Hi, we want an FPV cinelifter in the catalogue for small film crews and rental houses: a coaxial X8 on 8 inch propellers that lifts the crew's own cinema camera, up to 3 kg. Plan on 300 a year. They fly outdoors in dry weather, -10 to 40 °C. The craft should weigh under 2.1 kg without pack and camera, and go into a case with 550 mm square inside, propellers on.

Crews use six-cell 22.2 V packs of 5.6 Ah, about 0.86 kg, with an XT90 plug and 20 mm straps. On one of those I want 3 minutes of hover with the full 3 kg, and bursts of a few seconds at twice the all-up weight in thrust. Packs change without tools, but must stay in through a 10 g knock. The cinema camera has a 1/4-20 thread and takes pack power through an XT30. It has to tilt up anywhere from 15 to 45 degrees, hold that at full throttle, and shift at least 40 mm fore and aft. The pilot's own camera needs 15 to 35 degrees. The craft's own body mustn't shade the radio links.

We have routers, mills, lathes, printers and a bench for electronics. Around us are moulders, foundries, sheet metal and laser shops, extruders, grinders, heat treaters, platers, rubber and spring makers, board houses, and the usual hobby and industrial distributors.

---

**What three kilos ask for**

I allow 1.86 kg for the craft, 0.86 kg for the pack and 3 kg for the camera: 5.7 kg, or 56 N. Each of the eight rotors lifts 7 N in a hover and 14 N in the burst that the brief wants.

An 8 inch propeller at 20,000 rpm gives about 30 N for 0.42 N·m. In proportion, hover takes about 0.10 N·m and the burst 0.20, with somewhat more for the lower rotors, which work in the upper ones' wash. A 2812 outrunner at 1,150 rpm/V gives 0.0083 N·m per ampere: 0.18 N·m lasting at 22 A and 0.42 at 50 A. It drives the propeller directly.

For strength I ignore the wash and take 30 N from all eight. That is 60 N a corner, and 240 N / 5.7 kg = 42 m/s², so the camera presses on its mount with 126 N.

The motors stand on a 272 mm square. With 203 mm propellers that makes a 475 mm outline and leaves 69 mm between neighbouring tips, where the nose stands. A 240 mm square fails: the tips would come within 18.5 mm of the middle line, where the nose is almost 20 mm wide on each side. The case would allow a square of about 345 mm, but each arm would be some 50 mm longer and bend more than twice as far.

**Arms in the wash**

A flat arm is the simple choice. One of 5 x 25 mm has a second moment of 260 mm⁴ and puts 25 mm of width into the wash. I stand two 5 mm trusses on edge in a V instead, 15 mm deep at the body and 10 mm at the motor. With chords of 5 x 1.8 mm, each has 2 × 9 × 6.6² = 780 mm⁴ at the root.

The body is two 4 mm plates, 15 mm apart, and each arm tip is two 4 mm plates, 10 mm apart. Tabs on the trusses stand in slots in the plates. The spacers between the plates are 0.15 mm shorter than the trusses are deep, so the screws always close the plates on the trusses first.

The trusses are routed from glass-epoxy laminate and the plates from phenolic. Carbon laminate is stiffer still, but it conducts: it would shade the control dipoles, which sit between the rear motor plates, and a chafed phase wire could short on it. At 30 N a truss, the long one's chord carries 30 × 137 / 13.2 = 311 N at its last window, or 35 MPa. Phenolic trusses would bear that, at about 80 MPa, and glass-epoxy stands more. Stiffness decides. At phenolic's 7 GPa an arm would bend about 30 × 130³ / (3 × 7,000 × 600) = 5 mm at full thrust, and with 0.2 kg at its tip it would ring near 40 Hz. That may disturb the flight control, and a craft out of control can hit someone. Glass-epoxy has about 20 GPa: the arm bends 5 × 7 / 20 = 1.8 mm and rings near 40 × √(20 / 7) = 68 Hz, for 25 g more.

**Motors**

I buy wound stators, magnets and bearings, since winding needs machines of its own, and make the metal around them. Base and bell are turned and milled from 7075. The steel flux ring is 1.4 mm thick behind 1.1 mm magnets. The shaft is hardened 420 stainless in two 5 x 11 mm bearings. One motor serves both places, standing above the arm or hanging below it, and the propeller planes lie 80 mm apart. The two rotors of a pair turn opposite ways.

**Holding the camera's angle**

The camera goes on top and the pack under the belly. A tilting cradle clamped only at its pivot is the obvious mount. With its screw right forward, the camera puts 126 N × 0.1 m = 12.6 N·m on that pivot. Two M4 screws at 1.9 kN each, gripping at about 3.3 mm radius with 0.15 friction, hold about 2 N·m on one pair of faces. It would drop.

So a stay props the cradle 104 mm ahead of the pivot, and its foot runs in an L-shaped slot in two upright side frames. The worst case is just above the lowest setting, where the stay's line passes 52 mm from the pivot. It then carries about 240 N, of which 180 N acts along the slot. At their narrowest, 5 x 4.8 mm, its two legs see up to about 40 MPa, mostly because the pins load them 5 mm to one side. The two clamp screws hold 2 × 1,875 × 0.15 = 560 N. At steep settings the foot is in the upright part of the slot, and an index screw in a row of tapped holes backs the clamp washer.

Cradle, stay and frames are milled from 7075. With the camera at mid-span, the cradle's two 4.5 x 7.5 mm rails alone would see 39 MPa.

**Pack and current**

Hover puts 56^1.5 / √(2 × 1.225 × 0.13) = 740 W into the air. If 42% of the pack's power gets there, it draws about 80 A, just under the XT90's 90 A. Two 8 AWG leads, each in a woven polyester sleeve, run from the inlet in the tail pod to one eight-channel controller in the middle of the body. Eight single controllers out on the arms would cool better, but each would need its own supply pair, with heavy current in long loops. Instead three phase wires run along the inside of each truss under a printed cover. The controller's transistors press through thermal pads on two aluminium spreaders. Two XT30 outlets, fused at 10 A, feed the camera.

The pack is strapped to a 2.5 mm plate that slides on two rails. Two pawls catch its barbed head. One spring pushes their tails apart with 10 N, and a thumb on each pad opens them. With straps alone, the crew would thread them under the belly between the propellers; here the plate comes out and is loaded on a bench. In a 10 g knock, 0.9 kg pulls with about 90 N, or 45 N a pawl. The barbs reach 1 mm outboard of the pivots, so a pull at their tips shuts the pawls. At the hooks' inner edges it would open them with 45 N × 1 mm, which the spring's 10 N × 8 mm outweighs.

**Covers and radios**

The shell is moulded in PC-ABS with a 2 mm wall. It opens along one pull, and its cross holes are drilled in a jig. Nose, tail pod and dipole holders are printed in PA12, as their undercuts would need slides in a mould, and the wire covers are printed with them. The video unit has a milled heat sink and a fan behind the nose intake. Its antennas stand 145 mm apart at the body's widest corners, and the control dipoles sit at the rear motors.

**Going together**

Motors are screwed to their plates first, because the screw heads end up between the plates. Each arm is closed in a jig, then stood in the bottom plate beside the controller. Phase wires and the sleeved pack leads are soldered while the board lies open. The deck follows with its electronics and side frames, then nose, shell, camera mount, battery slide and propellers. For service the camera mount comes off first. Then the shell lifts after its screws, and the outlet leads, which lie in a loop and end in one plug, let it.

**Against the brief**

- 3 kg camera: trusses, cradle rails and stay are strong enough by calculation; plates and joints are to be load tested. Arm stiffness is to be tested too; 68 Hz may still disturb the flight control and the picture, and a craft out of control can hit someone. If it does, the trusses must be deeper.
- 3 minutes of hover: 5.6 Ah at 80 A gives 4.2 minutes to empty, 3.4 on 80% of the charge. If the legs that it needs bring the craft to 2.1 kg, hover takes 80 × (5.96 / 5.7)^1.5 = 86 A, which leaves 3.1. The camera's own draw and a pack at -10 °C take from that, so 3 minutes isn't shown. To be tested; if it falls short, the craft must shed mass.
- Twice the weight in thrust: the motors have the torque, but the pack must then give about 86 × 2^1.5 = 243 A through a 90 A plug. That rating is for lasting current. At about 0.3 mΩ a contact makes 18 W, which warms its 4 g of brass by some 12 K a second, or 35 K in three. To be tested, for seconds only, with the plug warm from hover. The packs must also be rated for 243 / 5.6 = 43C, which the buyer is still to be asked.
- Mass: 1,864 g as drawn, against 2,100 g, but open until the legs are in. Outline: met, 475 mm in the case's 550.
- Camera tilt: met, 10 to 50 degrees for 15 to 45. Holding at full throttle: met by calculation at the clamp. Shift: met, 50 mm for 40. Pilot camera: met, 10 to 40 degrees for 15 to 35.
- Pack change without tools: met. 10 g knock: met by calculation at the latch; the straps' grip on the pack is to be tested.
- Plugs: XT90 and XT30 met. The battery plate takes 20 mm straps and the camera slot a 1/4-20 screw; the crew brings both.
- -10 to 40 °C: controller heat at 40 °C is to be tested, and first worked out, as the spreaders lie on phenolic, which insulates. Boards and motors are open to rain.
- Radio links: to be tested from all headings. The dipoles' middles lie between metal motors 18 mm apart; if these shade them, the holders must move them clear.

Other weak spots come from my own choices. With the full camera, 90 A sustains only some 8% more thrust than hover, and 3% if the craft grows to 2.1 kg. With 40% of the power reaching the air instead of 42%, the heavier craft takes 90 A just to hover; then it must shed mass or the buyer allow a bigger plug. The upper rotors pull against the O-ring that preloads their bearings, which needs an endurance run. A pack deeper than 31 mm touches the ground before the lower shafts do. Either way the craft can tip into its propellers, so it needs legs from the body, between the propellers and reaching below the shafts and the deepest pack. That need is missed. Their length, their spread under the full camera and their hold on the bottom plate, clear of the battery plate's way out, are to be worked out, within the 236 g still free. Changing a motor means lifting the deck, opening the arm and unsoldering three wires. The pack has no main fuse, as one that blew in flight would drop the craft on whoever is below. A short behind the inlet could set the pack alight, so both pack leads wear sleeves against chafing at the deck's edges and the controller's screws. That risk stays open: a fuse that bears the 243 A burst but blows in a short is to be worked out.

The model below still lacks the legs and the fuse, and they hold up its release.

design.py (build123d, millimetres) builds the pieces and their assembly, and ends with product, the parts list, where each made piece names the folder of its shop programs. Its other words: bodies: what moves as one, the first standing still; joins: how the copies of a body hold; joints: a tree, each at 0 in the pose drawn; after: joints that move first; holds_by: the pair that keeps a setting, or hand, or load; stops: copies that meet at the end of a range; followers: pushed along until they touch; springs: their two ends; cables: drawn only; order: each copy with the way it comes from, and how far; show: about six seconds of the product at work; comes_out: pulls right out; pushed: stays until it is moved on; in_place: wound, tied or threaded where it sits; carries: the load of its use; yearly: how many are made in a year; spec: the ratings, loads, sizes and flows of such a product; drives: what moves each axis; tools: tool points with their payload; balances: it walks, flies, swims or balances; tolerances: datums, sizes and fits that matter, by piece. Part 1 of 3:

FILE: design.py
"""Coaxial X8 cinelifter: an 8 inch FPV drone that carries a 3 kg cinema camera.

Frame sizes are measured from the middle of the motor square: +x to the craft's left, -y to its nose, z up.
"""
import functools
import math

from build123d import *


# ---- Layout
MOTOR_OFFSET = 136
SIDES = (1, -1)
CORNERS = {"front left": (1, -1), "front right": (-1, -1), "rear left": (1, 1), "rear right": (-1, 1)}
# Corner, upper (1) or lower (-1), spin seen from above (1 anticlockwise), angle at which a blade is parked
ROTORS = [("front left", 1, 1, 58), ("front left", -1, -1, 90), ("front right", 1, -1, 90), ("front right", -1, 1, 30),
          ("rear left", 1, -1, 90), ("rear left", -1, 1, 30), ("rear right", 1, 1, 117), ("rear right", -1, -1, 90)]

# ---- Fasteners
M2_CLEAR, M2_5_CLEAR, M3_CLEAR, M4_CLEAR = 2.4, 2.9, 3.4, 4.5
M3_SINK = 6.8  # ISO 10642
PITCH = {2: 0.4, 2.5: 0.45, 3: 0.5, 4: 0.7, 5: 0.8}
PRESS_NUT_HOLE, PRESS_NUT_SHANK, PRESS_NUT_FLANGE, PRESS_NUT_D = 4.3, 3, 0.6, 6  # hole and shank
SMALL_NUT_HOLE, SMALL_NUT_SHANK, SMALL_NUT_FLANGE, SMALL_NUT_D, SMALL_NUT_SEAT = 3, 1.8, 0.5, 4.5, (4.8, 0.6)  # M2 press nut
SMA_THREAD, SMA_PITCH, SMA_FLATS = 6.35, 0.706, 8  # SMA, 1/4-36 UNS

# ---- Body plates
PLATE_T = 4
BODY_GAP = 15
DECK = BODY_GAP / 2 + PLATE_T
BODY_OUTLINE = [(22, -99, 5), (30.5, -90, 8), (37, -76, 5), (39, -41.5, 42), (71.5, -24.5, 3), (85.5, 0, 12), (25.5, 99.5, 5), (14, 99.5, 3), (9, 94.5, 5)]
FRONT_OPENING = [(8, -60, 3), (14, -53, 3), (14, -34, 3), (8, -27, 3)]
REAR_OPENING = [(11, 26, 3), (17, 33, 3), (17, 60, 3), (11, 68, 3)]
BELLY_VENTS, BELLY_VENT_R = (-26, 4, 34), 7.5
POD_POST = (16, 91)
BODY_POSTS = [(53, -17), (53, 17), (21, -93), (28, 77), POD_POST]
BELLY_HOLE, BELLY_HOLE_D = (62, 0), 2.5
SPACER_D, SPACER_BORE, SPACER_EDGE = 6, 3.3, 0.1
CLAMP_DRAW, CLAMP_BAND = 0.15, 0.05  # spacers are this much shorter than the trusses are deep, each held to the band, so that the plates always grip the trusses
ANTENNA_X = 72.7

# ---- Trusses; stations are measured inward from the motor axis
TRUSS_T, TRUSS_WEB, TRUSS_CORNER_R = 5, 1.8, 0.8
CORNER_GAP = 10
LONG = dict(angle=54, offset=-11, deep_from=128, tab=145, posts=(30.5, 41, 52.5, 65, 78.5, 92.5, 108, 124, 138), cover=(43, 121))
SHORT = dict(angle=30, offset=12, deep_from=112, tab=126, posts=(30.5, 41, 52.5, 65, 78.5, 92.5, 108, 119), cover=(45, 108))
TRUSS_TIP, TIP_TAB, TRUSS_HEEL = 5.5, 12.5, 8  # ends between the plates
TAB_LENGTH, TAB_PLAY = 10, 0.3  # play for sheet 0.2 over size and a slot 0.1 under
COVER_H, COVER_WALL, COVER_FOOT, COVER_INSET = 3.3, 1, 1.6, 0.2
TAPE_AT, TAPE_W, TAPE_T = 73, 8, 0.3

# ---- Motor plates, with X along the diagonal
MOTOR_SEAT = CORNER_GAP / 2 + PLATE_T
BODY_SPACER_H, CORNER_SPACER_H = BODY_GAP - CLAMP_DRAW, CORNER_GAP - CLAMP_DRAW
MOTOR_PLATE_OUTLINE = [(13.5, 0, 20), (18.9, 23.3, 5), (-3, 20.8, 40), (-18, 22.5, 6), (-32.5, 1, 7), (-18.5, -21.8, 6), (-3, -20, 40), (18.9, -23.3, 5)]
OUTER_POST = (12.4, 17.3)
CORNER_POSTS = [OUTER_POST, (OUTER_POST[0], -OUTER_POST[1]), (-24, 0.7)]
MOTOR_BOLT_CIRCLE, MOTOR_CENTRE_HOLE = 19, 8

# ---- Motor 2812, 12 slots and 14 poles; heights from its seat
STATOR_D, STATOR_H, STATOR_Z, STATOR_BORE, TEETH = 28, 12, 7.5, 13, 12  # height and bore
STATOR_TOP = STATOR_Z + STATOR_H
COIL_END = 2.2
BASE_D, BASE_T, BASE_SHOULDER_D, BASE_ARM_W, BASE_CORE_D = 25, 4, 14.5, 6, 16  # shoulder and core
BEARING_BORE, BEARING_D, BEARING_W, BEARING_Z, BEARING_LAND_D = 5, 11, 5, 2, 9.5  # 685ZZ
BALL_D, BALL_PLAY = 1.6, 0.02
AIR_GAP, MAGNET_T, MAGNET_ARC, POLES = 0.2, 1.1, 21, 14
RING_BORE = STATOR_D + 2 * (AIR_GAP + MAGNET_T)
BELL_D, RING_Z, RING_TOP = 33.4, 5.5, 21.5
BELL_RIM, BELL_CROWN, BELL_TOP, BELL_HUB_D = 24, 26, 27.5, 12
BELL_UNDER, BELL_ROOM_D = 22.3, 28.6
COMB_H, COMB_PLAY = 1.2, 0.4  # teeth that space the magnets, and their play in degrees
COMB_Z = STATOR_TOP - COMB_H
PETALS, WINDOW_R = 5, 1.05
PETAL_WINDOW = [(7.4, 0), (9.4, -2.8), (14.5, -0.9), (14.5, 0.9), (9.4, 2.8)]
GAP_WINDOW = [(7.4, 0), (12.9, -6.5), (15, 0), (12.9, 6.5)]
SHAFT_TOP, SHAFT_BORE = 40.5, 2
COLLAR_D, SHAFT_THREAD_FROM, SHAFT_TAP_DEPTH, SHAFT_BORE_DEPTH = 6.6, 32, 7, 8
PRESS, RING_PRESS = 0.03, 0.07
JOURNAL_D, BEARING_SEAT_D = BEARING_BORE - 0.012, BEARING_D - 0.01  # f5 and M6: the shaft slides through the inner rings
ORING_CORD, ORING_ROOM = 1, 0.8  # squeezed under the shaft's washer, it preloads both bearings
SHAFT_FOOT = BEARING_Z - ORING_ROOM
STATOR_SEAT_D = STATOR_BORE - 0.04  # glue gap
LEAD_IN = 0.3
MID_HEIGHT = MOTOR_SEAT + SHAFT_TOP

# ---- Propeller 8 x 4.6 inch: radius, leading edge, trailing edge, blade angle, thickness, droop
HUB_D, HUB_H, PROP_NUT_H = 13.5, 7, 5.5
BLADE = [(4.5, 3.6, -3.6, 30, 2.6, 0), (10, 5.3, -5.1, 31, 2.4, 0), (18, 8, -6.7, 32, 2, -0.2), (28, 9.1, -7.1, 31, 1.8, -0.5), (40, 9.3, -6.7, 25, 1.6, -0.7),
         (56, 8.4, -5.9, 18, 1.4, -0.9), (75, 6.8, -5, 14, 1.1, -1.1), (90, 5.3, -4.2, 12, 0.9, -1.3), (97, 4.1, -3.7, 11, 0.8, -1.3), (100, 2.2, -3.6, 11, 0.7, -1.3),
         (101.5, -1.6, -3.6, 11, 0.5, -1.3)]

# ---- Cinema camera mount
FRAME_INSIDE, FRAME_T = 25.5, 5
FRAME_OUTSIDE = FRAME_INSIDE + FRAME_T
FRAME_FEET, FRAME_FOOT_DEPTH = (-71.5, -10, 18), 8
FRAME_WINDOW = [(-13, 25, 3), (17, 25, 3), (17, 38, 3), (-13, 43, 3)]
FRAME_TABS, FRAME_TAB, FRAME_TAB_R, FRAME_TAB_PLAY = (-45, 4), (8, 3.5), 2.1, 0.1  # they set the frames' distance in the top plate
PIVOT_Y, PIVOT_Z, LUG_R = 18, 48, 4.2
PIVOT_HOLE, PIVOT_PLAY = 5, 0.03  # reamed, for the shoulder screws
PIVOT_SCREW, STAY_SCREW = (5.5, 7), (5, 5)  # lengths of shoulder and thread
TILT_LOW, TILT_HIGH = 10, 50
CRADLE_REACH, CRADLE_FRONT, CRADLE_BACK, CRADLE_W = 104, -111.5, 4, 60
CRADLE_UNDER, CRADLE_TOP, RAIL_END = -4, 3.5, -8.5
SIDE_PLAY = 0.15
NECK = FRAME_INSIDE - SIDE_PLAY
RECESS_FRONT, RECESS_BACK, SPINE_W, CRADLE_CORNER_R = -109, -3.2, 16, 1.6
CRADLE_WINDOWS = ((RECESS_FRONT, -49.5), (-41, -13.5))
CRADLE_NOTCH_W, CRADLE_NOTCH_H = 21, 1.2
PIVOT_TAP_DEPTH = 8
STAY_LENGTH, STAY_T, STAY_LEG_W = 77, 6.8, 5
STAY_BAR, STAY_BAR_W, STAY_CORNER_R = 36, 8, 3.2  # leaves 9 under the cradle for the camera screw's head
STRAP_RELIEF, STRAP_RELIEF_R = (6, 5.4), 4  # lets the camera strap pass behind the stay's eye
SLOT_Z, SLOT_Y, SLOT_W = 16.5, -63, 4.8  # the slot's run under the shell
M4_WASHER_T, CLAMP_SEAT = 0.8, FRAME_OUTSIDE + 0.02
INDEX_Y, INDEX_HEIGHTS, INDEX_PARK = -68.5, (24, 31.5, 39, 46.5, 54), (-55, 24)  # the index screw is parked; moved into the row, its head backs the clamp washer
NOSE_SCREW, FANG_SCREW = (-90.5, 57), (-75.5, 27)
NOSE_JOINT = [(-94.5, 55), (-85, 48), (-76, DECK)]
CAMERA_PLATE_T, CAMERA_PAD_T, CAMERA_PAD_W = 3, 1.5, 57.5
CAMERA_SCREWS = [(19.3, -7.5), (19.3, -45)]
CAMERA_SLOT, CAMERA_SLOT_W = (-103.5, -47), 6.5  # for a 1/4-20 camera screw
CAMERA_HOLE, CAMERA_HOLE_D = (11.5, -89.5), 6
HONEYCOMB = [(12.7, -18), (12.7, -27.6), (12.7, -37.2), (12.7, -56.5), (12.7, -66.1), (12.7, -75.7), (21, -22.8), (21, -32.4), (21, -61.3), (21, -70.9)]
HONEYCOMB_R = 3.4
STRAP_SLOT, STRAP_SLOT_X, STRAP_SLOT_W = (-107.5, -82.5), 22.7, 4  # the stay's eye lies in its front, and 15 mm webbing passes behind that
CAMERA_PLATE_WAIST = 19.5

# ---- Shell: each facet is a point and its outward normal
SHELL_WALL, DRAFT = 2, 0.7
SHELL_LIP, SHELL_LIP_W, SEAM_W, SEAM_DEPTH, RIVET_D = 3.6, 3, 0.8, 0.5, 1.3
REAR_DECK = ((0, 18, 43.2), (0, 0.283, 1))
VENT_FACET = ((48, 20, 41), (0.494, 0.49, 1))
WING = ((52, -4, 43.2), (1, 0.075, 0.5))
SHELL_FACETS = [((0, 0, 61.5), (0, 0, 1)), ((34, -25, 52.7), (0.14, 0.155, 1)), ((34, -25, 52.7), (0.14, 0.225, 1)), REAR_DECK, VENT_FACET, WING]
SHELL_WALLS = [((66, 0, DECK), (1, 0, 0.02)), ((66, 23, DECK), (1, 0.608, 0.02))]
SHELL_MOUTH = [(33.8, -86), (36, -74), (40, -60), (48.8, -38), (70, -10)]
SHELL_TAIL = [(70, 97.5), (19, 97.5), (10, 94.5), (-5, 93)]
SHELL_OPENING = [(-5, -100), (FRAME_OUTSIDE + 0.3, -100), (FRAME_OUTSIDE + 0.3, 12), (33.7, 12), (33.7, 25.4), (19.5, 25.4), (14.2, 36.2), (-5, 36.2)]
SHELL_SIDE_GAPS = [[(24, DECK), (41, DECK), (40, 24)], [(61, DECK), (86, DECK), (85.7, 15), (61.7, 20)]]  # edges drafted
SHELL_EAR, SHELL_EAR_R, SHELL_FOOT_T = (69.5, -10), 3.6, 2
SHELL_WELLS, WELL_D = [(46.3, 46.3), (0, 78)], 6.4
FANG = [(-94.7, 61.5, 4), (-94.7, 53, 4), (-86.5, 52, 3), (-78.3, 23.3, 3), (-72, 23.3, 3), (-71.5, 61.5)]
FANG_T, FANG_DRAFT = 2.5, 0.55  # drafted for the mould
FANG_OUTSIDE = FRAME_OUTSIDE + FANG_T
SIDE_GAP_FROM, WING_SEAM_W, WING_RIVET_D = 18, 0.5, 0.9
SHELL_SEAMS = [[(33, -70), (33, 27.5), (20, 27.5)], [(33, 17), (47, 17)], [(33, -21), (47, -7)], [(33, -16), (45.5, -3.5), (45.5, 15)],
               [(47, -34), (47, 19), (16.5, 75), (9.8, 88)], [(33.5, 54.5), (44, 59.5)], [(48, 22.5), (55.5, 36)], [(13.8, 89), (21.3, 92.8)], [(12.8, 91.6), (18.8, 94.7)]]
WING_SEAMS = [[(-30, 48.5), (17, 38.5), (36, 27)], [(-29, 46), (-10.5, 19.5)]]
SHELL_RIVETS = [(35, -64.5), (35, -45.5), (35, -25), (35, -10), (35, 13.5), (43.5, 13.5), (43.5, -0.5), (45, -38), (35, 20), (43.5, 20), (30.5, 30),
                (35, 37), (30.5, 44.5), (18.5, 68.5), (48.5, 27), (42, 40), (52, 40.5), (35, 52.5), (43.3, 55.8)]
WING_RIVETS = [(-24, 44), (-4, 40), (-7, 20), (20, 19), (32, 27)]
SHELL_RIBS, RIB_W, RIB_H = [(20.3, 35, 55), (25, 35, 49)], 1.4, 2.2
LOUVRE_FIRST, LOUVRE_ANGLE, LOUVRE_PITCH, LOUVRE_LENGTH, LOUVRE_WIDTHS = (36.3, 60.5), 121, 5.2, 8.5, [3.4] * 6 + [1.4]
WELL_RING_D = 8.6
OUTLET_BOSS_T, OUTLET_INSERT_HOLE = 3.4, 3
TAIL_NOTCH, TAIL_NOTCH_DEPTH, TAIL_RIB_X = [(0, 83), (11, 98), (0, 98)], 1, 3.3
OUTLET_X, OUTLET_Y, OUTLET_HOLES, OUTLET_FLANGE, OUTLET_BODY, OUTLET_SINK, OUTLET_PINS = 8.3, 55, 20, (10.5, 27, 2), (6, 11.5), 0.6, 5  # XT30 panel socket
OUTLET_COLLAR = (8, 14, 1.2)

# ---- Nose
CHEEK = ((13.3, -141, 25), (1, -0.25, -0.085))
NOSE_PROFILE = [(-141.5, 23, 7), (-134.5, 33.5, 8), (-91.5, 61.5), (-86, 61.5), (-70, 14), (-99.5, 14), (-100.5, -15.3), (-127, 3, 10)]
NOSE_ROOM = [(-125, 4.5), (-101, -12.3), (-60, -12.3), (-60, 70), (-87, 70), (-87, 56), (-92, 56), (-98.5, 50), (-98.5, 38), (-125, 32.8)]
NOSE_WALL, BAY_W = 2.4, 24
BAY = [(-150, 0), (-125, 0), (-125, 6), (-110, 6), (-110, 33), (-123, 33), (-123, 50), (-150, 50)]
BAY_ARCH = [(0, -118), (7, -118), (BAY_W / 2, -123), (0, -123)]
INTAKE = [(-140, 31.5), (-101.5, 40), (-101.5, 52.5), (-94.7, 58), (-94.7, 70), (-140, 70)]
INTAKE_WALL = ((12, -133, 34), (1, 0.11, -0.56))
GRILLE_SLOTS, GRILLE_PITCH, GRILLE_SLOT_W, GRILLE_Z = 9, 3.7, 2.2, (40.8, 51.5)
TONGUE = [(-96, 20), (-75, 20), (-71.5, 24), (-71.5, 29), (-85.5, 50), (-86, 60), (-92, 61), (-96, 55)]
TONGUE_INSIDE, TONGUE_OUTSIDE = 20.5, NECK
CHEEK_PANEL = [(-122, 34), (-121, 4.5), (-103, -8.3), (-102, 16.5), (-80, 16.5), (-88.5, 46), (-93.5, 51.8)]
CHEEK_RIVETS = [(-93, 47), (-119, 32), (-118.5, 6), (-105.5, -3.5), (-84, 19.5)]
CHIN_FIN, CHIN_FIN_X, CHIN_FIN_T = [(-122, -0.2), (-106, -16.5), (-102, -13.8)], 13, 1.6
CHIN_SCOOP, CHIN_SCOOP_W = [(-118, -3.4), (-99, -10), (-99, -20)], 12
PILOT_Y, PILOT_Z, PILOT_TILT, PILOT_SWING, PILOT_ARC_R = -130.5, 18, 25, 15, 5.5
PILOT_W, PILOT_H, PILOT_RISE, PILOT_BACK, PILOT_LENS, PILOT_SEAT_X = 21.2, 20, 3, 11, 8.8, 13.4
PILOT_HOOD, PILOT_FLUTE_R = (9, 1.4, 1.6), 1.5
PILOT_WASHER = (4.5, 2.2, 0.3)  # ISO 7092

# ---- Tail pod
POD_FRONT, POD_BACK, POD_W, POD_HALF_H, POD_WAIST, POD_TOP, POD_TOP_W = 100, 131, 40.6, 7.4, 7, 16.3, 27.6
POD_LOUVRES, POD_LOUVRE_PITCH, POD_RING_D = 6, 4, 9.6
GPS_SIZE, GPS_H, GPS_Y, GPS_Z = 24, 7.5, 114, 7.3
INLET_FLANGE, INLET_BODY, INLET_PINS, INLET_HOLES, INLET_NUT_Y = (39, 13.5, 2.5), (21, 10.5, 16), 11, 30, 127  # XT90 panel plug

# ---- Dipole holders, with X along the diagonal
DIPOLE_X, DIPOLE_LENGTH, DIPOLE_ROD, DIPOLE_HUB = 2, 148, 1.6, (4.5, 12, 4.5)
HOLDER_OUTLINE = [(13, 0, 10), (17.5, 21.8, 4.3), (-1.2, 20, 1), (-1.2, -20, 1), (17.5, -21.8, 4.3)]
HOLDER_H, HOLDER_WAIST = CORNER_GAP - 0.3, 6.2

# ---- Battery quick release
RAIL_X, RAIL_Y, RAIL_PITCH, RAIL_SCREWS, RAIL_LENGTH = 35, 23.5, 26, 4, 93
RAIL_T, PACKER_T, RAIL_INSIDE, PACKER_INSIDE, RAIL_OUTSIDE = 3, 3, 27, 31, 41
TRAY_T, TRAY_PAD_T, TRAY_STOP_Y, TRAY_PLAY = 2.5, 4, -19, 0.25  # the pad stands 0.9 proud of the rails
TRAY_NECK, TRAY_HEAD, TRAY_BARB_Y = 15, 17, -57.5  # the barbs end outboard of the pawls' pivots, so that load shuts the pawls
TRAY_HEXAGONS, TRAY_HEXAGON_R = (-22, 4, 39, 66), 11
TRAY_STRAPS, TRAY_STRAP_X, TRAY_STRAP_SLOT = (-25, 64), 24, (2.5, 23)  # for 20 mm webbing
STRAP_RECESS = 1  # lets webbing of 1.2 cross the plate's back under the belly
TRAY_PAD_OUTLINE = [(22.5, -44, 2), (22.5, 88, 4), (16, 93, 2), (8, 89.5, 10)]
PULL_SCREW, PULL_TAB_T, PULL_H = (10, -52), 2.6, 8
PAWL_PIVOT, PAWL_T, PAWL_OPEN, PAWL_BUSH_D, PAWL_THUMB_H = (16, -66), 2.8, 18, 6, 4
PAWL_PLAY, HOOK_PLAY, PAWL_TAIL_Y = 0.06, 0.4, -79
PAWL_HEEL = [(4, -4.5), (14, -4)]
PAWL_THUMB = [(23, 3.5, 1), (27.5, 10, 1), (25.5, 16.5, 1), (23, 15.5, 1), (24, 10.5, 2), (21, 5, 1)]
LATCH_SCREW_Y, LATCH_COVER_T = -92, 3
LATCH_FRONT = [(7, -98, 3), (10, -88, 4), (23, -81, 2)]
SPRING_Y, SPRING_D, SPRING_WIRE, SPRING_COILS, SPRING_FITTED, SPRING_FREE = -74, 4.2, 0.6, 15, 18, 24.2
SPRING_SLOT_LENGTH, SPRING_SLOT_W, SPRING_SLOT_R = SPRING_FITTED + 2.4, 3, 1.2
SPRING_SEAT_W, SPRING_SEAT_DEPTH = SPRING_D + 0.2, 0.9  # in the latch cover's inner face

# ---- Electronics
PACK_VOLTS = 22.2
ESC_Y, ESC_SIZE, ESC_T, ESC_POST_H, ESC_HOLES = 20, (74, 99), 2, 2, (20, 48)
SWITCH_X, SPREADER_X, SPREADER_LENGTH, SPREADER_T, THERMAL_PAD = 28.4, (6, 31.5), 96, 1.5, (6, 92, 1.25)  # the transistors squeeze the pad by a sixth
ESC_CHANNELS, PHASE_PAD_X, PHASE_PITCH = (-36, -12, 12, 36), 34.3, 7.6
ESC_SUPPLY_PAD, ESC_SUPPLY_LAND, ESC_PLUG_Y = (4.8, 1), (7.6, 20), -46  # the pack leads lie flat on these lands
ESC_OUTLET_Y, ESC_OUTLET_PITCH, ESC_OUTLET_H = 38, 3.96, 11  # JST VH plug for the outlets, under the deck's rear opening
WIRE_HOLE, SUPPLY_LEAD = 1.4, 7  # hole for 18 AWG, and the outside of 8 AWG (6.3) in a woven polyester sleeve
SPREADER_TOP = -BODY_GAP / 2 + SPREADER_T
ESC_Z = SPREADER_TOP + ESC_POST_H
FC_SIZE, FC_T, FC_HOLES, GROMMET_H, GROMMET_LIP = (39, 50), 1.6, 30.5, 4, 1.5  # 30.5 mm stack pattern
FC_PLUGS = {"esc": (0, -21.5), "video": (-15.5, -4.5), "usb": (15.5, -4.5), "gps": (-5.5, 21.5), "receiver": (5.5, 21.5), "fan": (-15.5, 6)}
USB_PORTS, USB_T, USB_WASHER_H = {"video": ((45.5, -46), -32), "flight": ((54.8, 50.2), 31)}, 1, 3  # place and heading of each
USB_OUTLINE, USB_HOLE, USB_PLUG_X = [(0, 11.5, 1), (-12, 11.5, 1), (-17, 4.5, 1)], (-5, 8.5), -13.5
VIDEO_Y, VIDEO_SIZE, VIDEO_HOLES, VIDEO_SPACER_H = -80, (32.5, 30.5, 14.5), 25.5, 2  # 25.5 mm stack pattern
SINK_H, SINK_BASE, SINK_SLOTS, SINK_SLOT_W, SINK_EAR = 11, 4, (1.7, 5.1, 10.9, 14.1), 2.2, (9.8, 9.5)
FAN_SIZE, FAN_H, FAN_HOLES, FAN_TAP_DEPTH = 20, 6, 16, 5
SINK_Z = DECK + VIDEO_SPACER_H + VIDEO_SIZE[2]
RECEIVER_Y, RECEIVER_SIZE = 80, (15, 20, 4)
ANTENNA_Z, ANTENNA_H, ANTENNA_CAP_H, ANTENNA_CAP_R = 14.5, 121, 22.5, 11
PHASE_WIRE, PHASE_WIRE_PITCH, PAIR_D = 2, 2.1, 1.2

ON_FLOOR = (Align.CENTER, Align.CENTER, Align.MIN)
HANGING = (Align.CENTER, Align.CENTER, Align.MAX)


# ---------------------------------------------------------------- Sketch helpers

def outline(corners):
    """A polygon through (x, y) or (x, y, corner radius)."""
    with BuildSketch() as sketch:
        Polygon(*[corner[:2] for corner in corners], align=None)
        for x, y, radius in (corner for corner in corners if len(corner) == 3):
            fillet(sketch.vertices().sort_by_distance((x, y, 0))[0], radius)
    return sketch.sketch


def symmetric(half):
    """The corners of a whole outline, from those on its +x side."""
    return [*half, *[(-x, *rest) for x, *rest in reversed(half)]]


def both_sides(points):
    return [(side * x, y) for x, y in points for side in SIDES if x or side > 0]


def grid(width, length, y=0):
    return [(sx * width / 2, y + sy * length / 2) for sx in SIDES for sy in SIDES]


def turned(point, angle):
    a = math.radians(angle)
    return point[0] * math.cos(a) - point[1] * math.sin(a), point[0] * math.sin(a) + point[1] * math.cos(a)


def moved(point, by):
    return point[0] + by[0], point[1] + by[1]


def strokes(lines, width):
    """Round-ended strokes along polylines."""
    with BuildSketch() as sketch:
        for line in lines:
            for a, b in zip(line, line[1:]):
                SlotCenterPoint(((a[0] + b[0]) / 2, (a[1] + b[1]) / 2), b, width)
    return sketch.sketch


@functools.cache
def hexagon(radius, corner_r):
    return outline([(*turned((radius, 0), 60 * k), corner_r) for k in range(6)])


def facet(point_and_normal, inset=0):
    point, normal = point_and_normal
    return Plane(origin=point, z_dir=normal).offset(-inset)


def turned_part(profile):
    """A solid of revolution about Z, from (radius, height)."""
    with BuildPart() as part:
        with BuildSketch(Plane.XZ):
            Polygon(*profile, align=None)
        revolve(axis=Axis.Z)
    return part.part


def sleeve(outside, bore, length, edge=0):
    with BuildPart() as part:
        Cylinder(outside / 2, length, align=ON_FLOOR)
        if edge:
            chamfer(part.edges().filter_by(GeomType.CIRCLE), edge)
        Cylinder(bore / 2, length, align=ON_FLOOR, mode=Mode.SUBTRACT)
    return part.part


# ---------------------------------------------------------------- Worked-out places

def truss_point(truss, station, inward=0, corner=(1, 1)):
    """A point in plan on a truss, or beside it toward the inside of the V."""
    across = truss["offset"] - math.copysign(inward, truss["offset"])
    x, y = turned((-station, across), truss["angle"])
    return corner[0] * (MOTOR_OFFSET + x), corner[1] * (MOTOR_OFFSET + y)


def truss_heading(truss, corner):
    x, y = turned((1, 0), truss["angle"])
    return math.degrees(math.atan2(corner[1] * y, corner[0] * x))


def truss_half_depth(truss, station):
    share = (station - truss["posts"][0]) / (truss["deep_from"] - truss["posts"][0])
    return (CORNER_GAP + (BODY_GAP - CORNER_GAP) * min(max(share, 0), 1)) / 2


def corner_point(point, corner):
    """A point of a motor plate, in plan."""
    x, y = turned(point, 45)
    return corner[0] * (MOTOR_OFFSET + x), corner[1] * (MOTOR_OFFSET + y)


def cradle_point(along, up=0, tilt=TILT_LOW):
    """A point of the cradle, seen from the side."""
    return moved(turned((along, up), -tilt), (PIVOT_Y, PIVOT_Z))


STAY_PIN = cradle_point(-CRADLE_REACH)
STAY_SLOPE = math.degrees(math.asin((STAY_PIN[1] - SLOT_Z) / STAY_LENGTH))
STAY_FOOT = moved(turned((STAY_LENGTH, 0), -STAY_SLOPE), STAY_PIN)
RAISED_PIN = cradle_point(-CRADLE_REACH, tilt=TILT_HIGH)
SLOT_TOP = RAISED_PIN[1] - math.sqrt(STAY_LENGTH ** 2 - (RAISED_PIN[0] - SLOT_Y) ** 2)
FRAME_X = FRAME_INSIDE + FRAME_T / 2
FRAME_POSTS = both_sides([(FRAME_X, FRAME_FEET[0])])
FRAME_SLOTS = both_sides([(FRAME_X, y) for y in FRAME_TABS])
FRAME_SCREWS = both_sides([(FRAME_X, y) for y in FRAME_FEET[1:]])
SHELL_SCREWS = both_sides([SHELL_EAR, *SHELL_WELLS])
RAIL_HOLES = [(k - (RAIL_SCREWS - 1) / 2) * RAIL_PITCH for k in range(RAIL_SCREWS)]
RAIL_POINTS = both_sides([(RAIL_X, RAIL_Y + y) for y in RAIL_HOLES])
LATCH_POINTS = both_sides([PAWL_PIVOT, (0, LATCH_SCREW_Y)])
ESC_POINTS = grid(*ESC_HOLES, ESC_Y)
FC_POINTS = grid(FC_HOLES, FC_HOLES)
VIDEO_POINTS = grid(VIDEO_HOLES, VIDEO_HOLES, VIDEO_Y)
USB_HOLES = [(USB_HOLE[0], side * USB_HOLE[1]) for side in SIDES]
USB_POINTS = [moved(turned(hole, heading), place) for place, heading in USB_PORTS.values() for hole in USB_HOLES]
FAN_POINTS = [(side * FAN_HOLES / 2, side * FAN_HOLES / 2) for side in SIDES]
MOTOR_SCREWS = [turned((MOTOR_BOLT_CIRCLE / 2, 0), 90 * k) for k in range(4)]
PILOT_ARC_SCREW = turned((PILOT_ARC_R, 0), PILOT_TILT)
OUTLET_Z = REAR_DECK[0][2] - REAR_DECK[1][1] * (OUTLET_Y - REAR_DECK[0][1])
OUTLET_SEAT = Plane(origin=(OUTLET_X, OUTLET_Y, OUTLET_Z), x_dir=(1, 0, 0), z_dir=REAR_DECK[1]).offset(-OUTLET_SINK)
TRAY_Z = -DECK - PACKER_T


# ---------------------------------------------------------------- Airframe

def tab_slot():
    """The slot for a truss tab, with dog-boned corners."""
    length, width = TAB_LENGTH + TAB_PLAY, TRUSS_T + TAB_PLAY
    with BuildSketch() as slot:
        Rectangle(length, width)
        with GridLocations(length - 1.4, width - 1.4, 2, 2):
            Circle(1.05)
    return slot.sketch


def body_plate(holes, openings):
    """What both body plates share. holes: diameter and places."""
    with BuildPart() as plate:
        with BuildSketch():
            add(outline(symmetric(BODY_OUTLINE)))
            with Locations(*[Location(truss_point(truss, truss["tab"], corner=corner), truss_heading(truss, corner)) for truss in (LONG, SHORT) for corner in CORNERS.values()]):
                add(tab_slot(), mode=Mode.SUBTRACT)
            add(openings, mode=Mode.SUBTRACT)
            for diameter, points in holes:
                with Locations(*points):
                    Circle(diameter / 2, mode=Mode.SUBTRACT)
        extrude(amount=PLATE_T)
    return plate.part


def make_bottom_plate():
    vents = [Pos(0, y) * hexagon(BELLY_VENT_R, 2) for y in BELLY_VENTS]
    with BuildPart() as plate:
        add(body_plate([(PRESS_NUT_HOLE, RAIL_POINTS + LATCH_POINTS), (2, USB_POINTS), (BELLY_HOLE_D, both_sides([BELLY_HOLE]))], vents))
        with Locations(*[Pos(x, y) * Rot(180, 0, 0) for x, y in both_sides(BODY_POSTS) + FRAME_POSTS + ESC_POINTS]):
            CounterSinkHole(M3_CLEAR / 2, M3_SINK / 2, counter_sink_angle=90)
    return plate.part


def make_top_plate():
    holes = [(PRESS_NUT_HOLE, SHELL_SCREWS + FC_POINTS), (M3_CLEAR, FRAME_POSTS + FRAME_SCREWS), (2, VIDEO_POINTS), (6.5, both_sides([(ANTENNA_X, 0)]))]
    openings = [outline(symmetric(FRONT_OPENING)), outline(symmetric(REAR_OPENING))]
    with BuildPart() as plate:
        add(body_plate(holes, openings))
        with BuildSketch():
            with Locations(*FRAME_SLOTS):
                RectangleRounded(FRAME_T + FRAME_TAB_PLAY, FRAME_TAB[0] + 2 * FRAME_TAB_R + 2.4, 1.05)
        extrude(amount=PLATE_T, mode=Mode.SUBTRACT)
        with Locations(*[(x, y, PLATE_T) for x, y in both_sides(BODY_POSTS)]):
            CounterSinkHole(M3_CLEAR / 2, M3_SINK / 2, counter_sink_angle=90)
    return plate.part


def truss_window(*nodes):
    """The opening left between three members that join these nodes."""
    a, b, c = (Vector(node) for node in nodes)
    sides = ((b - c).length, (c - a).length, (a - b).length)
    centre = (a * sides[0] + b * sides[1] + c * sides[2]) / sum(sides)
    keep = 1 - TRUSS_WEB / 2 * sum(sides) / (b - a).cross(c - a).length
    return outline([(p.X, p.Y, TRUSS_CORNER_R) for p in (centre + (node - centre) * keep for node in (a, b, c))])


def truss_part(truss):
    """X runs outward to the motor axis and Y up; the diagonals rise and fall in turn."""
    posts, heel = truss["posts"], truss["tab"] + TRUSS_HEEL
    edge = [(-station, truss_half_depth(truss, station)) for station in (TRUSS_TIP, posts[0], truss["deep_from"], heel)]
    with BuildPart() as part:
        with BuildSketch():
            Polygon(*edge, *[(x, -y) for x, y in reversed(edge)], align=None)
            for station in (TIP_TAB, truss["tab"]):
                shoulder = truss_half_depth(truss, station)
                with Locations((-station, 0)):
                    RectangleRounded(TAB_LENGTH, 2 * (shoulder + PLATE_T - TAB_PLAY), 0.5)
                    with GridLocations(TAB_LENGTH + 1, 2 * shoulder + 1, 2, 2):
                        Circle(TRUSS_CORNER_R, mode=Mode.SUBTRACT)
            for bay, stations in enumerate(zip(posts, posts[1:])):
                up = -1 if bay % 2 else 1
                (x0, h0), (x1, h1) = [(-s, up * (truss_half_depth(truss, s) - TRUSS_WEB / 2)) for s in stations]
                add(truss_window((x0, -h0), (x1, h1), (x0, h0)), mode=Mode.SUBTRACT)
                add(truss_window((x0, -h0), (x1, h1), (x1, -h1)), mode=Mode.SUBTRACT)
            tip = (CORNER_GAP - TRUSS_WEB) / 2
            add(truss_window((-posts[0], tip), (-posts[0], -tip), (-TIP_TAB - 3, 0)), mode=Mode.SUBTRACT)
            with Locations((-TIP_TAB, 0)):
                Circle(2, mode=Mode.SUBTRACT)
        extrude(amount=TRUSS_T / 2, both=True)
    return part.part


def make_long_truss():
    return truss_part(LONG)


def make_short_truss():
    return truss_part(SHORT)


def motor_plate(post_hole):
    """Cut straight through, so that one plate turned over serves the neighbouring corner."""
    with BuildPart() as plate:
        with BuildSketch():
            add(outline(MOTOR_PLATE_OUTLINE))
            with Locations(*[Rot(0, 0, truss["angle"] - 45) * Pos(-TIP_TAB, truss["offset"]) for truss in (LONG, SHORT)]):
                add(tab_slot(), mode=Mode.SUBTRACT)
            Circle(MOTOR_CENTRE_HOLE / 2, mode=Mode.SUBTRACT)
            with Locations(*MOTOR_SCREWS):
                Circle(M3_CLEAR / 2, mode=Mode.SUBTRACT)
            with Locations(*CORNER_POSTS):
                Circle(post_hole / 2, mode=Mode.SUBTRACT)
        extrude(amount=PLATE_T / 2, both=True)
    return plate.part


def make_upper_motor_plate():
    return motor_plate(PRESS_NUT_HOLE)


def make_lower_motor_plate():
    return motor_plate(M3_CLEAR)


def make_body_spacer():
    """Tapped M3, so that it stands screwed to the bottom plate before the deck comes."""
    return sleeve(SPACER_D, 3, BODY_SPACER_H, SPACER_EDGE)


def make_frame_spacer():
    """The long screw passes through it into the side frame."""
    return sleeve(SPACER_D, SPACER_BORE, BODY_SPACER_H, SPACER_EDGE)


def make_corner_spacer():
    return sleeve(SPACER_D, SPACER_BORE, CORNER_SPACER_H, SPACER_EDGE)


def cover_section(truss, station):
    half = truss_half_depth(truss, station) - COVER_INSET
    return outline(symmetric([(half - COVER_FOOT, COVER_H - COVER_WALL, 0.3), (half - COVER_FOOT, 0), (half, 0), (half, COVER_H, 2)]))


def wire_cover(truss):
    """A channel for three phase wires. It widens with the truss, so that both feet are bonded to the chords from end to end."""
    middle, sections = sum(truss["cover"]) / 2, {station: cover_section(truss, station) for station in truss["cover"]}
    with BuildPart() as cover:
        for station, shape in sections.items():
            with BuildSketch(Plane.XY.offset(station - middle)):
                add(shape)
        loft(ruled=True)
    return cover.part


def make_long_wire_cover():
    return wire_cover(LONG)


def make_short_wire_cover():
    return wire_cover(SHORT)


def make_tape_band():
    """Holds the dipole's lead against the wire cover."""
    half = truss_half_depth(SHORT, TAPE_AT + TAPE_W / 2)
    with BuildPart() as band:
        with BuildSketch():
            bundle = Polygon(*symmetric([(half, -TRUSS_T), (half, COVER_H - 0.6), (half - 1.2, COVER_H + 0.2), (1, COVER_H + 1.3)]), align=None)
            offset(amount=TAPE_T)
            add(bundle, mode=Mode.SUBTRACT)
        extrude(amount=TAPE_W / 2, both=True)
    return band.part


# ---------------------------------------------------------------- Motors and propellers

def make_motor_base():
    seat, land, tube = BEARING_SEAT_D / 2, BEARING_LAND_D / 2, STATOR_SEAT_D / 2
    lower_floor, upper_floor = BEARING_Z + BEARING_W, STATOR_TOP - BEARING_W
    with BuildPart() as base:
        add(turned_part([(seat + LEAD_IN, 0), (BASE_D / 2, 0), (BASE_D / 2, BASE_T), (BASE_SHOULDER_D / 2, BASE_T), (BASE_SHOULDER_D / 2, STATOR_Z), (tube, STATOR_Z),
                         (tube, STATOR_TOP - LEAD_IN), (tube - LEAD_IN, STATOR_TOP), (seat + LEAD_IN, STATOR_TOP), (seat, STATOR_TOP - LEAD_IN), (seat, upper_floor),
                         (land, upper_floor), (land, lower_floor), (seat, lower_floor), (seat, LEAD_IN)]))
        with BuildSketch() as star:
            Circle(BASE_CORE_D / 2)
            for angle in (0, 90):
                SlotOverall(BASE_D - 0.4, BASE_ARM_W, rotation=angle)
            fillet(star.vertices().filter_by(lambda v: abs(math.hypot(v.X, v.Y) - BASE_CORE_D / 2) < 0.01), 2.2)
        extrude(amount=STATOR_TOP, mode=Mode.INTERSECT)
        with Locations(*MOTOR_SCREWS):
            Cylinder(1.5, BASE_T, align=ON_FLOOR, mode=Mode.SUBTRACT)
    return base.part


def make_stator_core():
    with BuildPart() as core:
        with BuildSketch():
            Circle(STATOR_D / 2)
            Circle(STATOR_D / 2 - 0.8, mode=Mode.SUBTRACT)
            with PolarLocations(STATOR_D / 2, TEETH, 180 / TEETH):
                Rectangle(3, 1.6, mode=Mode.SUBTRACT)
            with PolarLocations(STATOR_D / 2 - 3.5, TEETH):
                Rectangle(6, 2.2)
            Circle(STATOR_BORE / 2 + 1.5)
            Circle(STATOR_BORE / 2, mode=Mode.SUBTRACT)
        extrude(amount=STATOR_H)
    return core.part


def make_stator_winding():
    """Twelve coils and the ring of jumpers that links them."""
    inner, outer = STATOR_BORE / 2 + 1.9, STATOR_D / 2 - 1.1
    with BuildPart() as coil:
        with BuildSketch(Plane.YZ.offset(inner)):
            with Locations((0, STATOR_H / 2)):
                RectangleRounded(4.2, STATOR_H + 2 * COIL_END, 1.6)
                Rectangle(2.2, STATOR_H, mode=Mode.SUBTRACT)
        extrude(amount=outer - inner)
    with BuildPart() as winding:
        with PolarLocations(0, TEETH):
            add(coil.part)
        with BuildSketch(Plane.XY.offset(-1.5)):
            Circle(inner + 1)
            Circle(inner - 0.6, mode=Mode.SUBTRACT)
        extrude(amount=1.2)
    return winding.part


def magnet_seat(k=0):
    """The gap between two teeth of the bell's comb."""
    edges = [360 * k / POLES + angle for angle in (-COMB_PLAY / 2, MAGNET_ARC + COMB_PLAY / 2)]
    inside, outside = BELL_ROOM_D / 2 - 3, BELL_D / 2 + 2
    return [turned((inside, 0), edges[0]), turned((outside, 0), edges[0]), turned((outside, 0), edges[1]), turned((inside, 0), edges[1])]


def make_bell():
    bore, spigot = BEARING_BORE / 2, (RING_BORE + RING_PRESS) / 2
    with BuildPart() as bell:
        add(turned_part([(bore + LEAD_IN, BELL_UNDER), (BELL_ROOM_D / 2, BELL_UNDER), (BELL_ROOM_D / 2, COMB_Z), (spigot - LEAD_IN, COMB_Z), (spigot, STATOR_TOP + LEAD_IN),
                         (spigot, RING_TOP), (BELL_D / 2, RING_TOP), (BELL_D / 2, BELL_RIM - 0.5), (BELL_D / 2 - 0.5, BELL_RIM), (BELL_HUB_D / 2, BELL_CROWN),
                         (BELL_HUB_D / 2, BELL_TOP), (bore, BELL_TOP), (bore, BELL_UNDER + LEAD_IN)]))
        with BuildSketch(Plane.XY.offset(BELL_UNDER)):
            for window, start in ((PETAL_WINDOW, 0), (GAP_WINDOW, 180 / PETALS)):
                with PolarLocations(0, PETALS, start):
                    add(outline([(*corner, WINDOW_R) for corner in window]))
        extrude(amount=BELL_TOP - BELL_UNDER, mode=Mode.SUBTRACT)
        with BuildSketch(Plane.XY.offset(COMB_Z)):
            with PolarLocations(0, POLES):
                Polygon(*magnet_seat(), align=None)
        extrude(amount=COMB_H, mode=Mode.SUBTRACT)
    return bell.part


def make_flux_ring():
    inside, outside = RING_BORE / 2, BELL_D / 2
    return turned_part([(inside, RING_Z), (outside, RING_Z), (outside, RING_TOP), (inside + LEAD_IN, RING_TOP), (inside, RING_TOP - LEAD_IN)])


def make_magnet():
    with BuildPart() as magnet:
        with BuildSketch(Plane.XZ):
            with Locations((STATOR_D / 2 + AIR_GAP, STATOR_Z)):
                Rectangle(MAGNET_T - 0.03, STATOR_H, align=Align.MIN)
        revolve(axis=Axis.Z, revolution_arc=MAGNET_ARC)
    return magnet.part


def make_motor_shaft():
    journal, seat, thread, foot = JOURNAL_D / 2, (BEARING_BORE + PRESS) / 2, BEARING_BORE / 2, SHAFT_FOOT
    return turned_part([(1.5, foot), (journal - LEAD_IN, foot), (journal, foot + LEAD_IN), (journal, STATOR_TOP), (COLLAR_D / 2, STATOR_TOP), (COLLAR_D / 2, BELL_UNDER),
                        (seat, BELL_UNDER), (seat, BELL_TOP - 0.5), (thread, BELL_TOP), (thread, SHAFT_TOP - 0.5), (thread - 0.5, SHAFT_TOP), (SHAFT_BORE / 2, SHAFT_TOP),
                        (SHAFT_BORE / 2, SHAFT_TOP - SHAFT_BORE_DEPTH), (0, SHAFT_TOP - SHAFT_BORE_DEPTH - 0.6), (0, foot + SHAFT_TAP_DEPTH + 2.75),
                        (1.25, foot + SHAFT_TAP_DEPTH + 2), (1.25, foot + SHAFT_TAP_DEPTH), (1.5, foot + SHAFT_TAP_DEPTH)])


def make_shaft_o_ring():
    with BuildPart() as ring:
        Torus((BEARING_BORE + ORING_CORD) / 2, ORING_CORD / 2)
    return ring.part


def ball_row(play=0):
    with BuildPart() as row:
        with Locations((0, 0, BEARING_W / 2)):
            Torus((BEARING_BORE + BEARING_D) / 4, BALL_D / 2 + play)
    return row.part


def make_bearing_inner():
    with BuildPart() as ring:
        add(sleeve(6.9, BEARING_BORE, BEARING_W))
        add(ball_row(BALL_PLAY), mode=Mode.SUBTRACT)
    return ring.part


def make_bearing_outer():
    """With its shields, and its balls as one ring."""
    with BuildPart() as ring:
        add(sleeve(BEARING_D, 7.3, BEARING_W, LEAD_IN))
        add(ball_row())
    return ring.part


def blade_section(hand, radius, lead, trail, angle, thickness, droop):
    """A cambered aerofoil, square to the blade."""
    slope, chord = math.tan(math.radians(angle)), lead - trail

    def skin(side):
        shape = ((0, 0), (0.08, 0.65), (0.3, 1), (0.6, 0.75), (1, 0))
        return [(radius, hand * (lead - chord * s), droop + (lead - chord * s) * slope + 0.16 * chord * s * (1 - s) + side * t * thickness / 2) for s, t in shape]
    steps = [0, 0.15, 0.37, 0.63, 1]
    return Face(Wire([Edge.make_spline(skin(side), parameters=steps) for side in SIDES]))


def propeller(hand):
    with BuildPart() as blade:
        loft([blade_section(hand, *row) for row in BLADE])
    with BuildPart() as part:
        Cylinder(HUB_D / 2, HUB_H)
        with PolarLocations(0, 3):
            add(blade.part)
        Hole(BEARING_BORE / 2 + 0.03)
    return part.part


def make_anticlockwise_propeller():
    return propeller(1)


def make_clockwise_propeller():
    return propeller(-1)


def make_propeller_nut():
    with BuildPart() as nut:
        add(turned_part([(0, 0), (5.9, 0), (5.9, 0.7), (3.6, 1.6), (3.6, PROP_NUT_H - 0.5), (3.1, PROP_NUT_H), (0, PROP_NUT_H)]))
        with BuildSketch():
            RegularPolygon(4, 6, major_radius=False)
        extrude(amount=PROP_NUT_H - 1.4)
        Hole(BEARING_BORE / 2)
    return nut.part

# ---------------------------------------------------------------- Cinema camera mount

def make_side_frame():
    """X runs aft and Y up. The stay's foot runs forward in the L slot, then up it."""
    rest = [cradle_point(along, CRADLE_UNDER) for along in (-CRADLE_REACH - 3, -LUG_R)]
    lug = [(*cradle_point(-LUG_R, LUG_R), LUG_R - 0.1), (*cradle_point(LUG_R, LUG_R), LUG_R - 0.1)]
    half, tip = FRAME_TAB[0] / 2, DECK - FRAME_TAB[1]
    tabs = [corner for y in FRAME_TABS for corner in ((y - half, DECK, FRAME_TAB_R), (y - half, tip, 1), (y + half, tip, 1), (y + half, DECK, FRAME_TAB_R))]
    with BuildPart() as frame:
        with BuildSketch():
            add(outline([NOSE_JOINT[2], *tabs, (24, DECK), (24, 40, 10), lug[1], lug[0], (*rest[1], 2.6), (*rest[0], 2), (NOSE_JOINT[0][0], 60.5, 3), (*NOSE_JOINT[0], 3), (*NOSE_JOINT[1], 4)]))
            add(outline(FRAME_WINDOW), mode=Mode.SUBTRACT)
            add(strokes([[(STAY_FOOT[0], SLOT_Z), (SLOT_Y, SLOT_Z), (SLOT_Y, SLOT_TOP - 0.25)]], SLOT_W), mode=Mode.SUBTRACT)
        extrude(amount=FRAME_T / 2, both=True)
        for diameter, points in ((PIVOT_HOLE, [(PIVOT_Y, PIVOT_Z)]), (M4_CLEAR, [NOSE_SCREW]), (M3_CLEAR, [FANG_SCREW]), (3, [INDEX_PARK, *[(INDEX_Y, z) for z in INDEX_HEIGHTS]])):
            with Locations(*points):
                Hole(diameter / 2)
        with Locations(*[Pos(y, DECK) * Rot(90, 0, 0) for y in FRAME_FEET]):
            add(tapped_hole(3, FRAME_FOOT_DEPTH), mode=Mode.SUBTRACT)
    return frame.part


def tapped_hole(d, depth):
    """A blind thread along -Z, with the tap drill's run-on and point."""
    core, drilled = (d - PITCH[d]) / 2, depth + 3 * PITCH[d]
    return turned_part([(0, 0), (d / 2, 0), (d / 2, -depth), (core, -depth), (core, -drilled), (0, -drilled - 0.6 * core)])


def camera_slot():
    return strokes([[(0, CAMERA_SLOT[0] + CAMERA_SLOT_W / 2), (0, CAMERA_SLOT[1] - CAMERA_SLOT_W / 2)]], CAMERA_SLOT_W)


def cradle_recess():
    """The seat of the camera plate; it runs out sideways behind the rails."""
    beyond = CRADLE_W / 2 + 4
    return outline(symmetric([(FRAME_INSIDE, RECESS_FRONT, CRADLE_CORNER_R), (FRAME_INSIDE, RAIL_END - 1), (beyond, RAIL_END - 1), (beyond, RECESS_BACK)]))


def cradle_notch():
    """A finger's hold under the front bar."""
    with BuildSketch(Plane.XY.offset(CRADLE_UNDER)) as notch:
        with Locations((0, CRADLE_FRONT)):
            RectangleRounded(CRADLE_NOTCH_W, 10, CRADLE_CORNER_R)
    return notch.sketch


def make_cradle():
    """The origin lies on the pivot; the camera plate drops into the recess."""
    r = CRADLE_CORNER_R
    with BuildPart() as cradle:
        with BuildSketch(Plane.XY.offset(CRADLE_UNDER)):
            add(outline(symmetric([(CRADLE_W / 2, CRADLE_FRONT, 1), (CRADLE_W / 2, RAIL_END, 1), (NECK, RAIL_END, r), (NECK, CRADLE_BACK, 1)])))
            for front, back in CRADLE_WINDOWS:
                with Locations(*both_sides([((SPINE_W / 2 + FRAME_INSIDE) / 2, (front + back) / 2)])):
                    RectangleRounded(FRAME_INSIDE - SPINE_W / 2, back - front, r, mode=Mode.SUBTRACT)
            add(camera_slot(), mode=Mode.SUBTRACT)
        extrude(amount=CRADLE_TOP - CRADLE_UNDER)
        with BuildSketch(Plane.XY.offset(CRADLE_TOP)):
            add(cradle_recess())
        extrude(amount=-CAMERA_PLATE_T, mode=Mode.SUBTRACT)
        extrude(cradle_notch(), amount=CRADLE_NOTCH_H, mode=Mode.SUBTRACT)
        with Locations(*both_sides(CAMERA_SCREWS)):
            Hole(1.5)
        with Locations(*[(side * CRADLE_W / 2, -CRADLE_REACH, 0) for side in SIDES]):
            Cylinder(PIVOT_HOLE / 2, CRADLE_W - 2 * FRAME_INSIDE + 2, rotation=(0, 90, 0), mode=Mode.SUBTRACT)
        with Locations(*[Pos(side * NECK, 0, 0) * Rot(0, side * 90, 0) for side in SIDES]):
            add(tapped_hole(4, PIVOT_TAP_DEPTH), mode=Mode.SUBTRACT)
    return cradle.part


def stay_gaps():
    """The rooms between the stay's legs, before and behind its bar."""
    edges = [-2 * STAY_T, STAY_BAR - STAY_BAR_W / 2, STAY_BAR + STAY_BAR_W / 2, STAY_LENGTH + 2 * STAY_T]
    with BuildSketch() as gaps:
        for front, back in zip(edges[::2], edges[1::2]):
            with Locations((0, (front + back) / 2)):
                RectangleRounded(2 * (NECK - STAY_LEG_W), back - front, STAY_CORNER_R)
    return gaps.sketch


def make_stay():
    """The origin lies on the upper pin; the legs run along +Y to the foot."""
    with BuildPart() as stay:
        with BuildSketch(Plane.YZ):
            add(strokes([[(0, 0), (STAY_LENGTH, 0)]], STAY_T))
            with Locations((0, 0), (STAY_LENGTH, 0)):
                Circle(2, mode=Mode.SUBTRACT)
            with Locations(STRAP_RELIEF):
                Circle(STRAP_RELIEF_R, mode=Mode.SUBTRACT)
        extrude(amount=NECK, both=True)
        extrude(stay_gaps(), amount=STAY_T, both=True, mode=Mode.SUBTRACT)
    return stay.part


def camera_openings():
    with BuildSketch() as openings:
        add(camera_slot())
        with Locations(*both_sides(HONEYCOMB)):
            add(hexagon(HONEYCOMB_R, 1.05))
        with Locations(*both_sides([CAMERA_HOLE])):
            Circle(CAMERA_HOLE_D / 2)
    return openings.sketch


def make_camera_plate():
    half, waist = FRAME_INSIDE - 0.2, CAMERA_PLATE_WAIST
    with BuildPart() as plate:
        with BuildSketch():
            add(outline(symmetric([(waist, RECESS_FRONT + 0.2, 1), (waist, STRAP_SLOT[1], 1.2), (half, STRAP_SLOT[1], 1), (half, RECESS_BACK - 0.2, 1)])))
            add(camera_openings(), mode=Mode.SUBTRACT)
        extrude(amount=-CAMERA_PLATE_T)
        with Locations(*both_sides(CAMERA_SCREWS)):
            CounterSinkHole(M3_CLEAR / 2, M3_SINK / 2, counter_sink_angle=90)
    return plate.part


def make_camera_pad():
    half, neck = CAMERA_PAD_W / 2, FRAME_INSIDE - 0.3
    with BuildPart() as pad:
        with BuildSketch():
            add(outline(symmetric([(half, CRADLE_FRONT + 1.5, 1), (half, RAIL_END - 1.5, 1), (neck, RAIL_END - 1.5, 1), (neck, CRADLE_BACK - 0.3, 1)])))
            add(camera_openings(), mode=Mode.SUBTRACT)
            with Locations(*both_sides(CAMERA_SCREWS)):
                Circle(M3_SINK / 2, mode=Mode.SUBTRACT)
            with Locations(*both_sides([(STRAP_SLOT_X, sum(STRAP_SLOT) / 2)])):
                RectangleRounded(STRAP_SLOT_W, STRAP_SLOT[1] - STRAP_SLOT[0], 1, mode=Mode.SUBTRACT)
        extrude(amount=CAMERA_PAD_T)
    return pad.part


# ---------------------------------------------------------------- Covers

def under_facets(plan, inset, taper=0):
    """The solid over an outline on the deck, up to the shell's facets moved in by inset."""
    with BuildPart() as solid:
        with BuildSketch(Plane.XY.offset(DECK)):
            Polygon(*plan, align=None)
        extrude(amount=60, taper=taper)
        for face in SHELL_FACETS + SHELL_WALLS:
            split(bisect_by=facet(face, inset), keep=Keep.BOTTOM)
        split(bisect_by=Plane.YZ)
    return solid.part


def shell_hull(inset, mouth_back=0):
    """The left half of the shell as a solid."""
    return under_facets([(-5, SHELL_MOUTH[0][1]), *[(x - mouth_back, y + mouth_back / 2) for x, y in SHELL_MOUTH], *SHELL_TAIL], inset, DRAFT)


def outlet_flange(play=0):
    width, length, corner = OUTLET_FLANGE[0] / 2 + play, OUTLET_FLANGE[1] / 2 + play, 2.2
    return outline(symmetric([(width - corner, -length), (width, corner - length), (width, length - corner), (width - corner, length)]))


def drafted(diameter, height=40):
    """A round that widens upward from z = 0."""
    return turned_part([(0, 0), (diameter / 2, 0), (diameter / 2 + height * math.tan(math.radians(DRAFT)), height), (0, height)])


def shell_wells():
    return [Pos(x, y, DECK + SHELL_FOOT_T) * drafted(WELL_D) for x, y in SHELL_WELLS]


def fang_lean(z):
    return abs(z - NOSE_SCREW[1]) * math.tan(math.radians(FANG_DRAFT))


def shell_fang():
    """Thickest at the upper screw, and drafted from there both ways."""
    heights = (DECK, NOSE_SCREW[1], SHELL_FACETS[0][0][2])
    with BuildPart() as fang:
        with BuildSketch(Plane.YZ.offset(FRAME_OUTSIDE)):
            add(outline(FANG))
        extrude(amount=FANG_T)
        with BuildSketch(Plane.XZ):
            Polygon(*[(FANG_OUTSIDE - fang_lean(z), z) for z in heights], *[(FRAME_OUTSIDE + fang_lean(z), z) for z in reversed(heights)], align=None)
        extrude(amount=100, mode=Mode.INTERSECT)
        split(bisect_by=facet(SHELL_FACETS[1]), keep=Keep.BOTTOM)
    return fang.part


def on_wing(y, z):
    """A point of the wing, seen from the side, in plan."""
    (x0, y0, z0), (_, aft, up) = WING
    return x0 - aft * (y - y0) - up * (z - z0), y
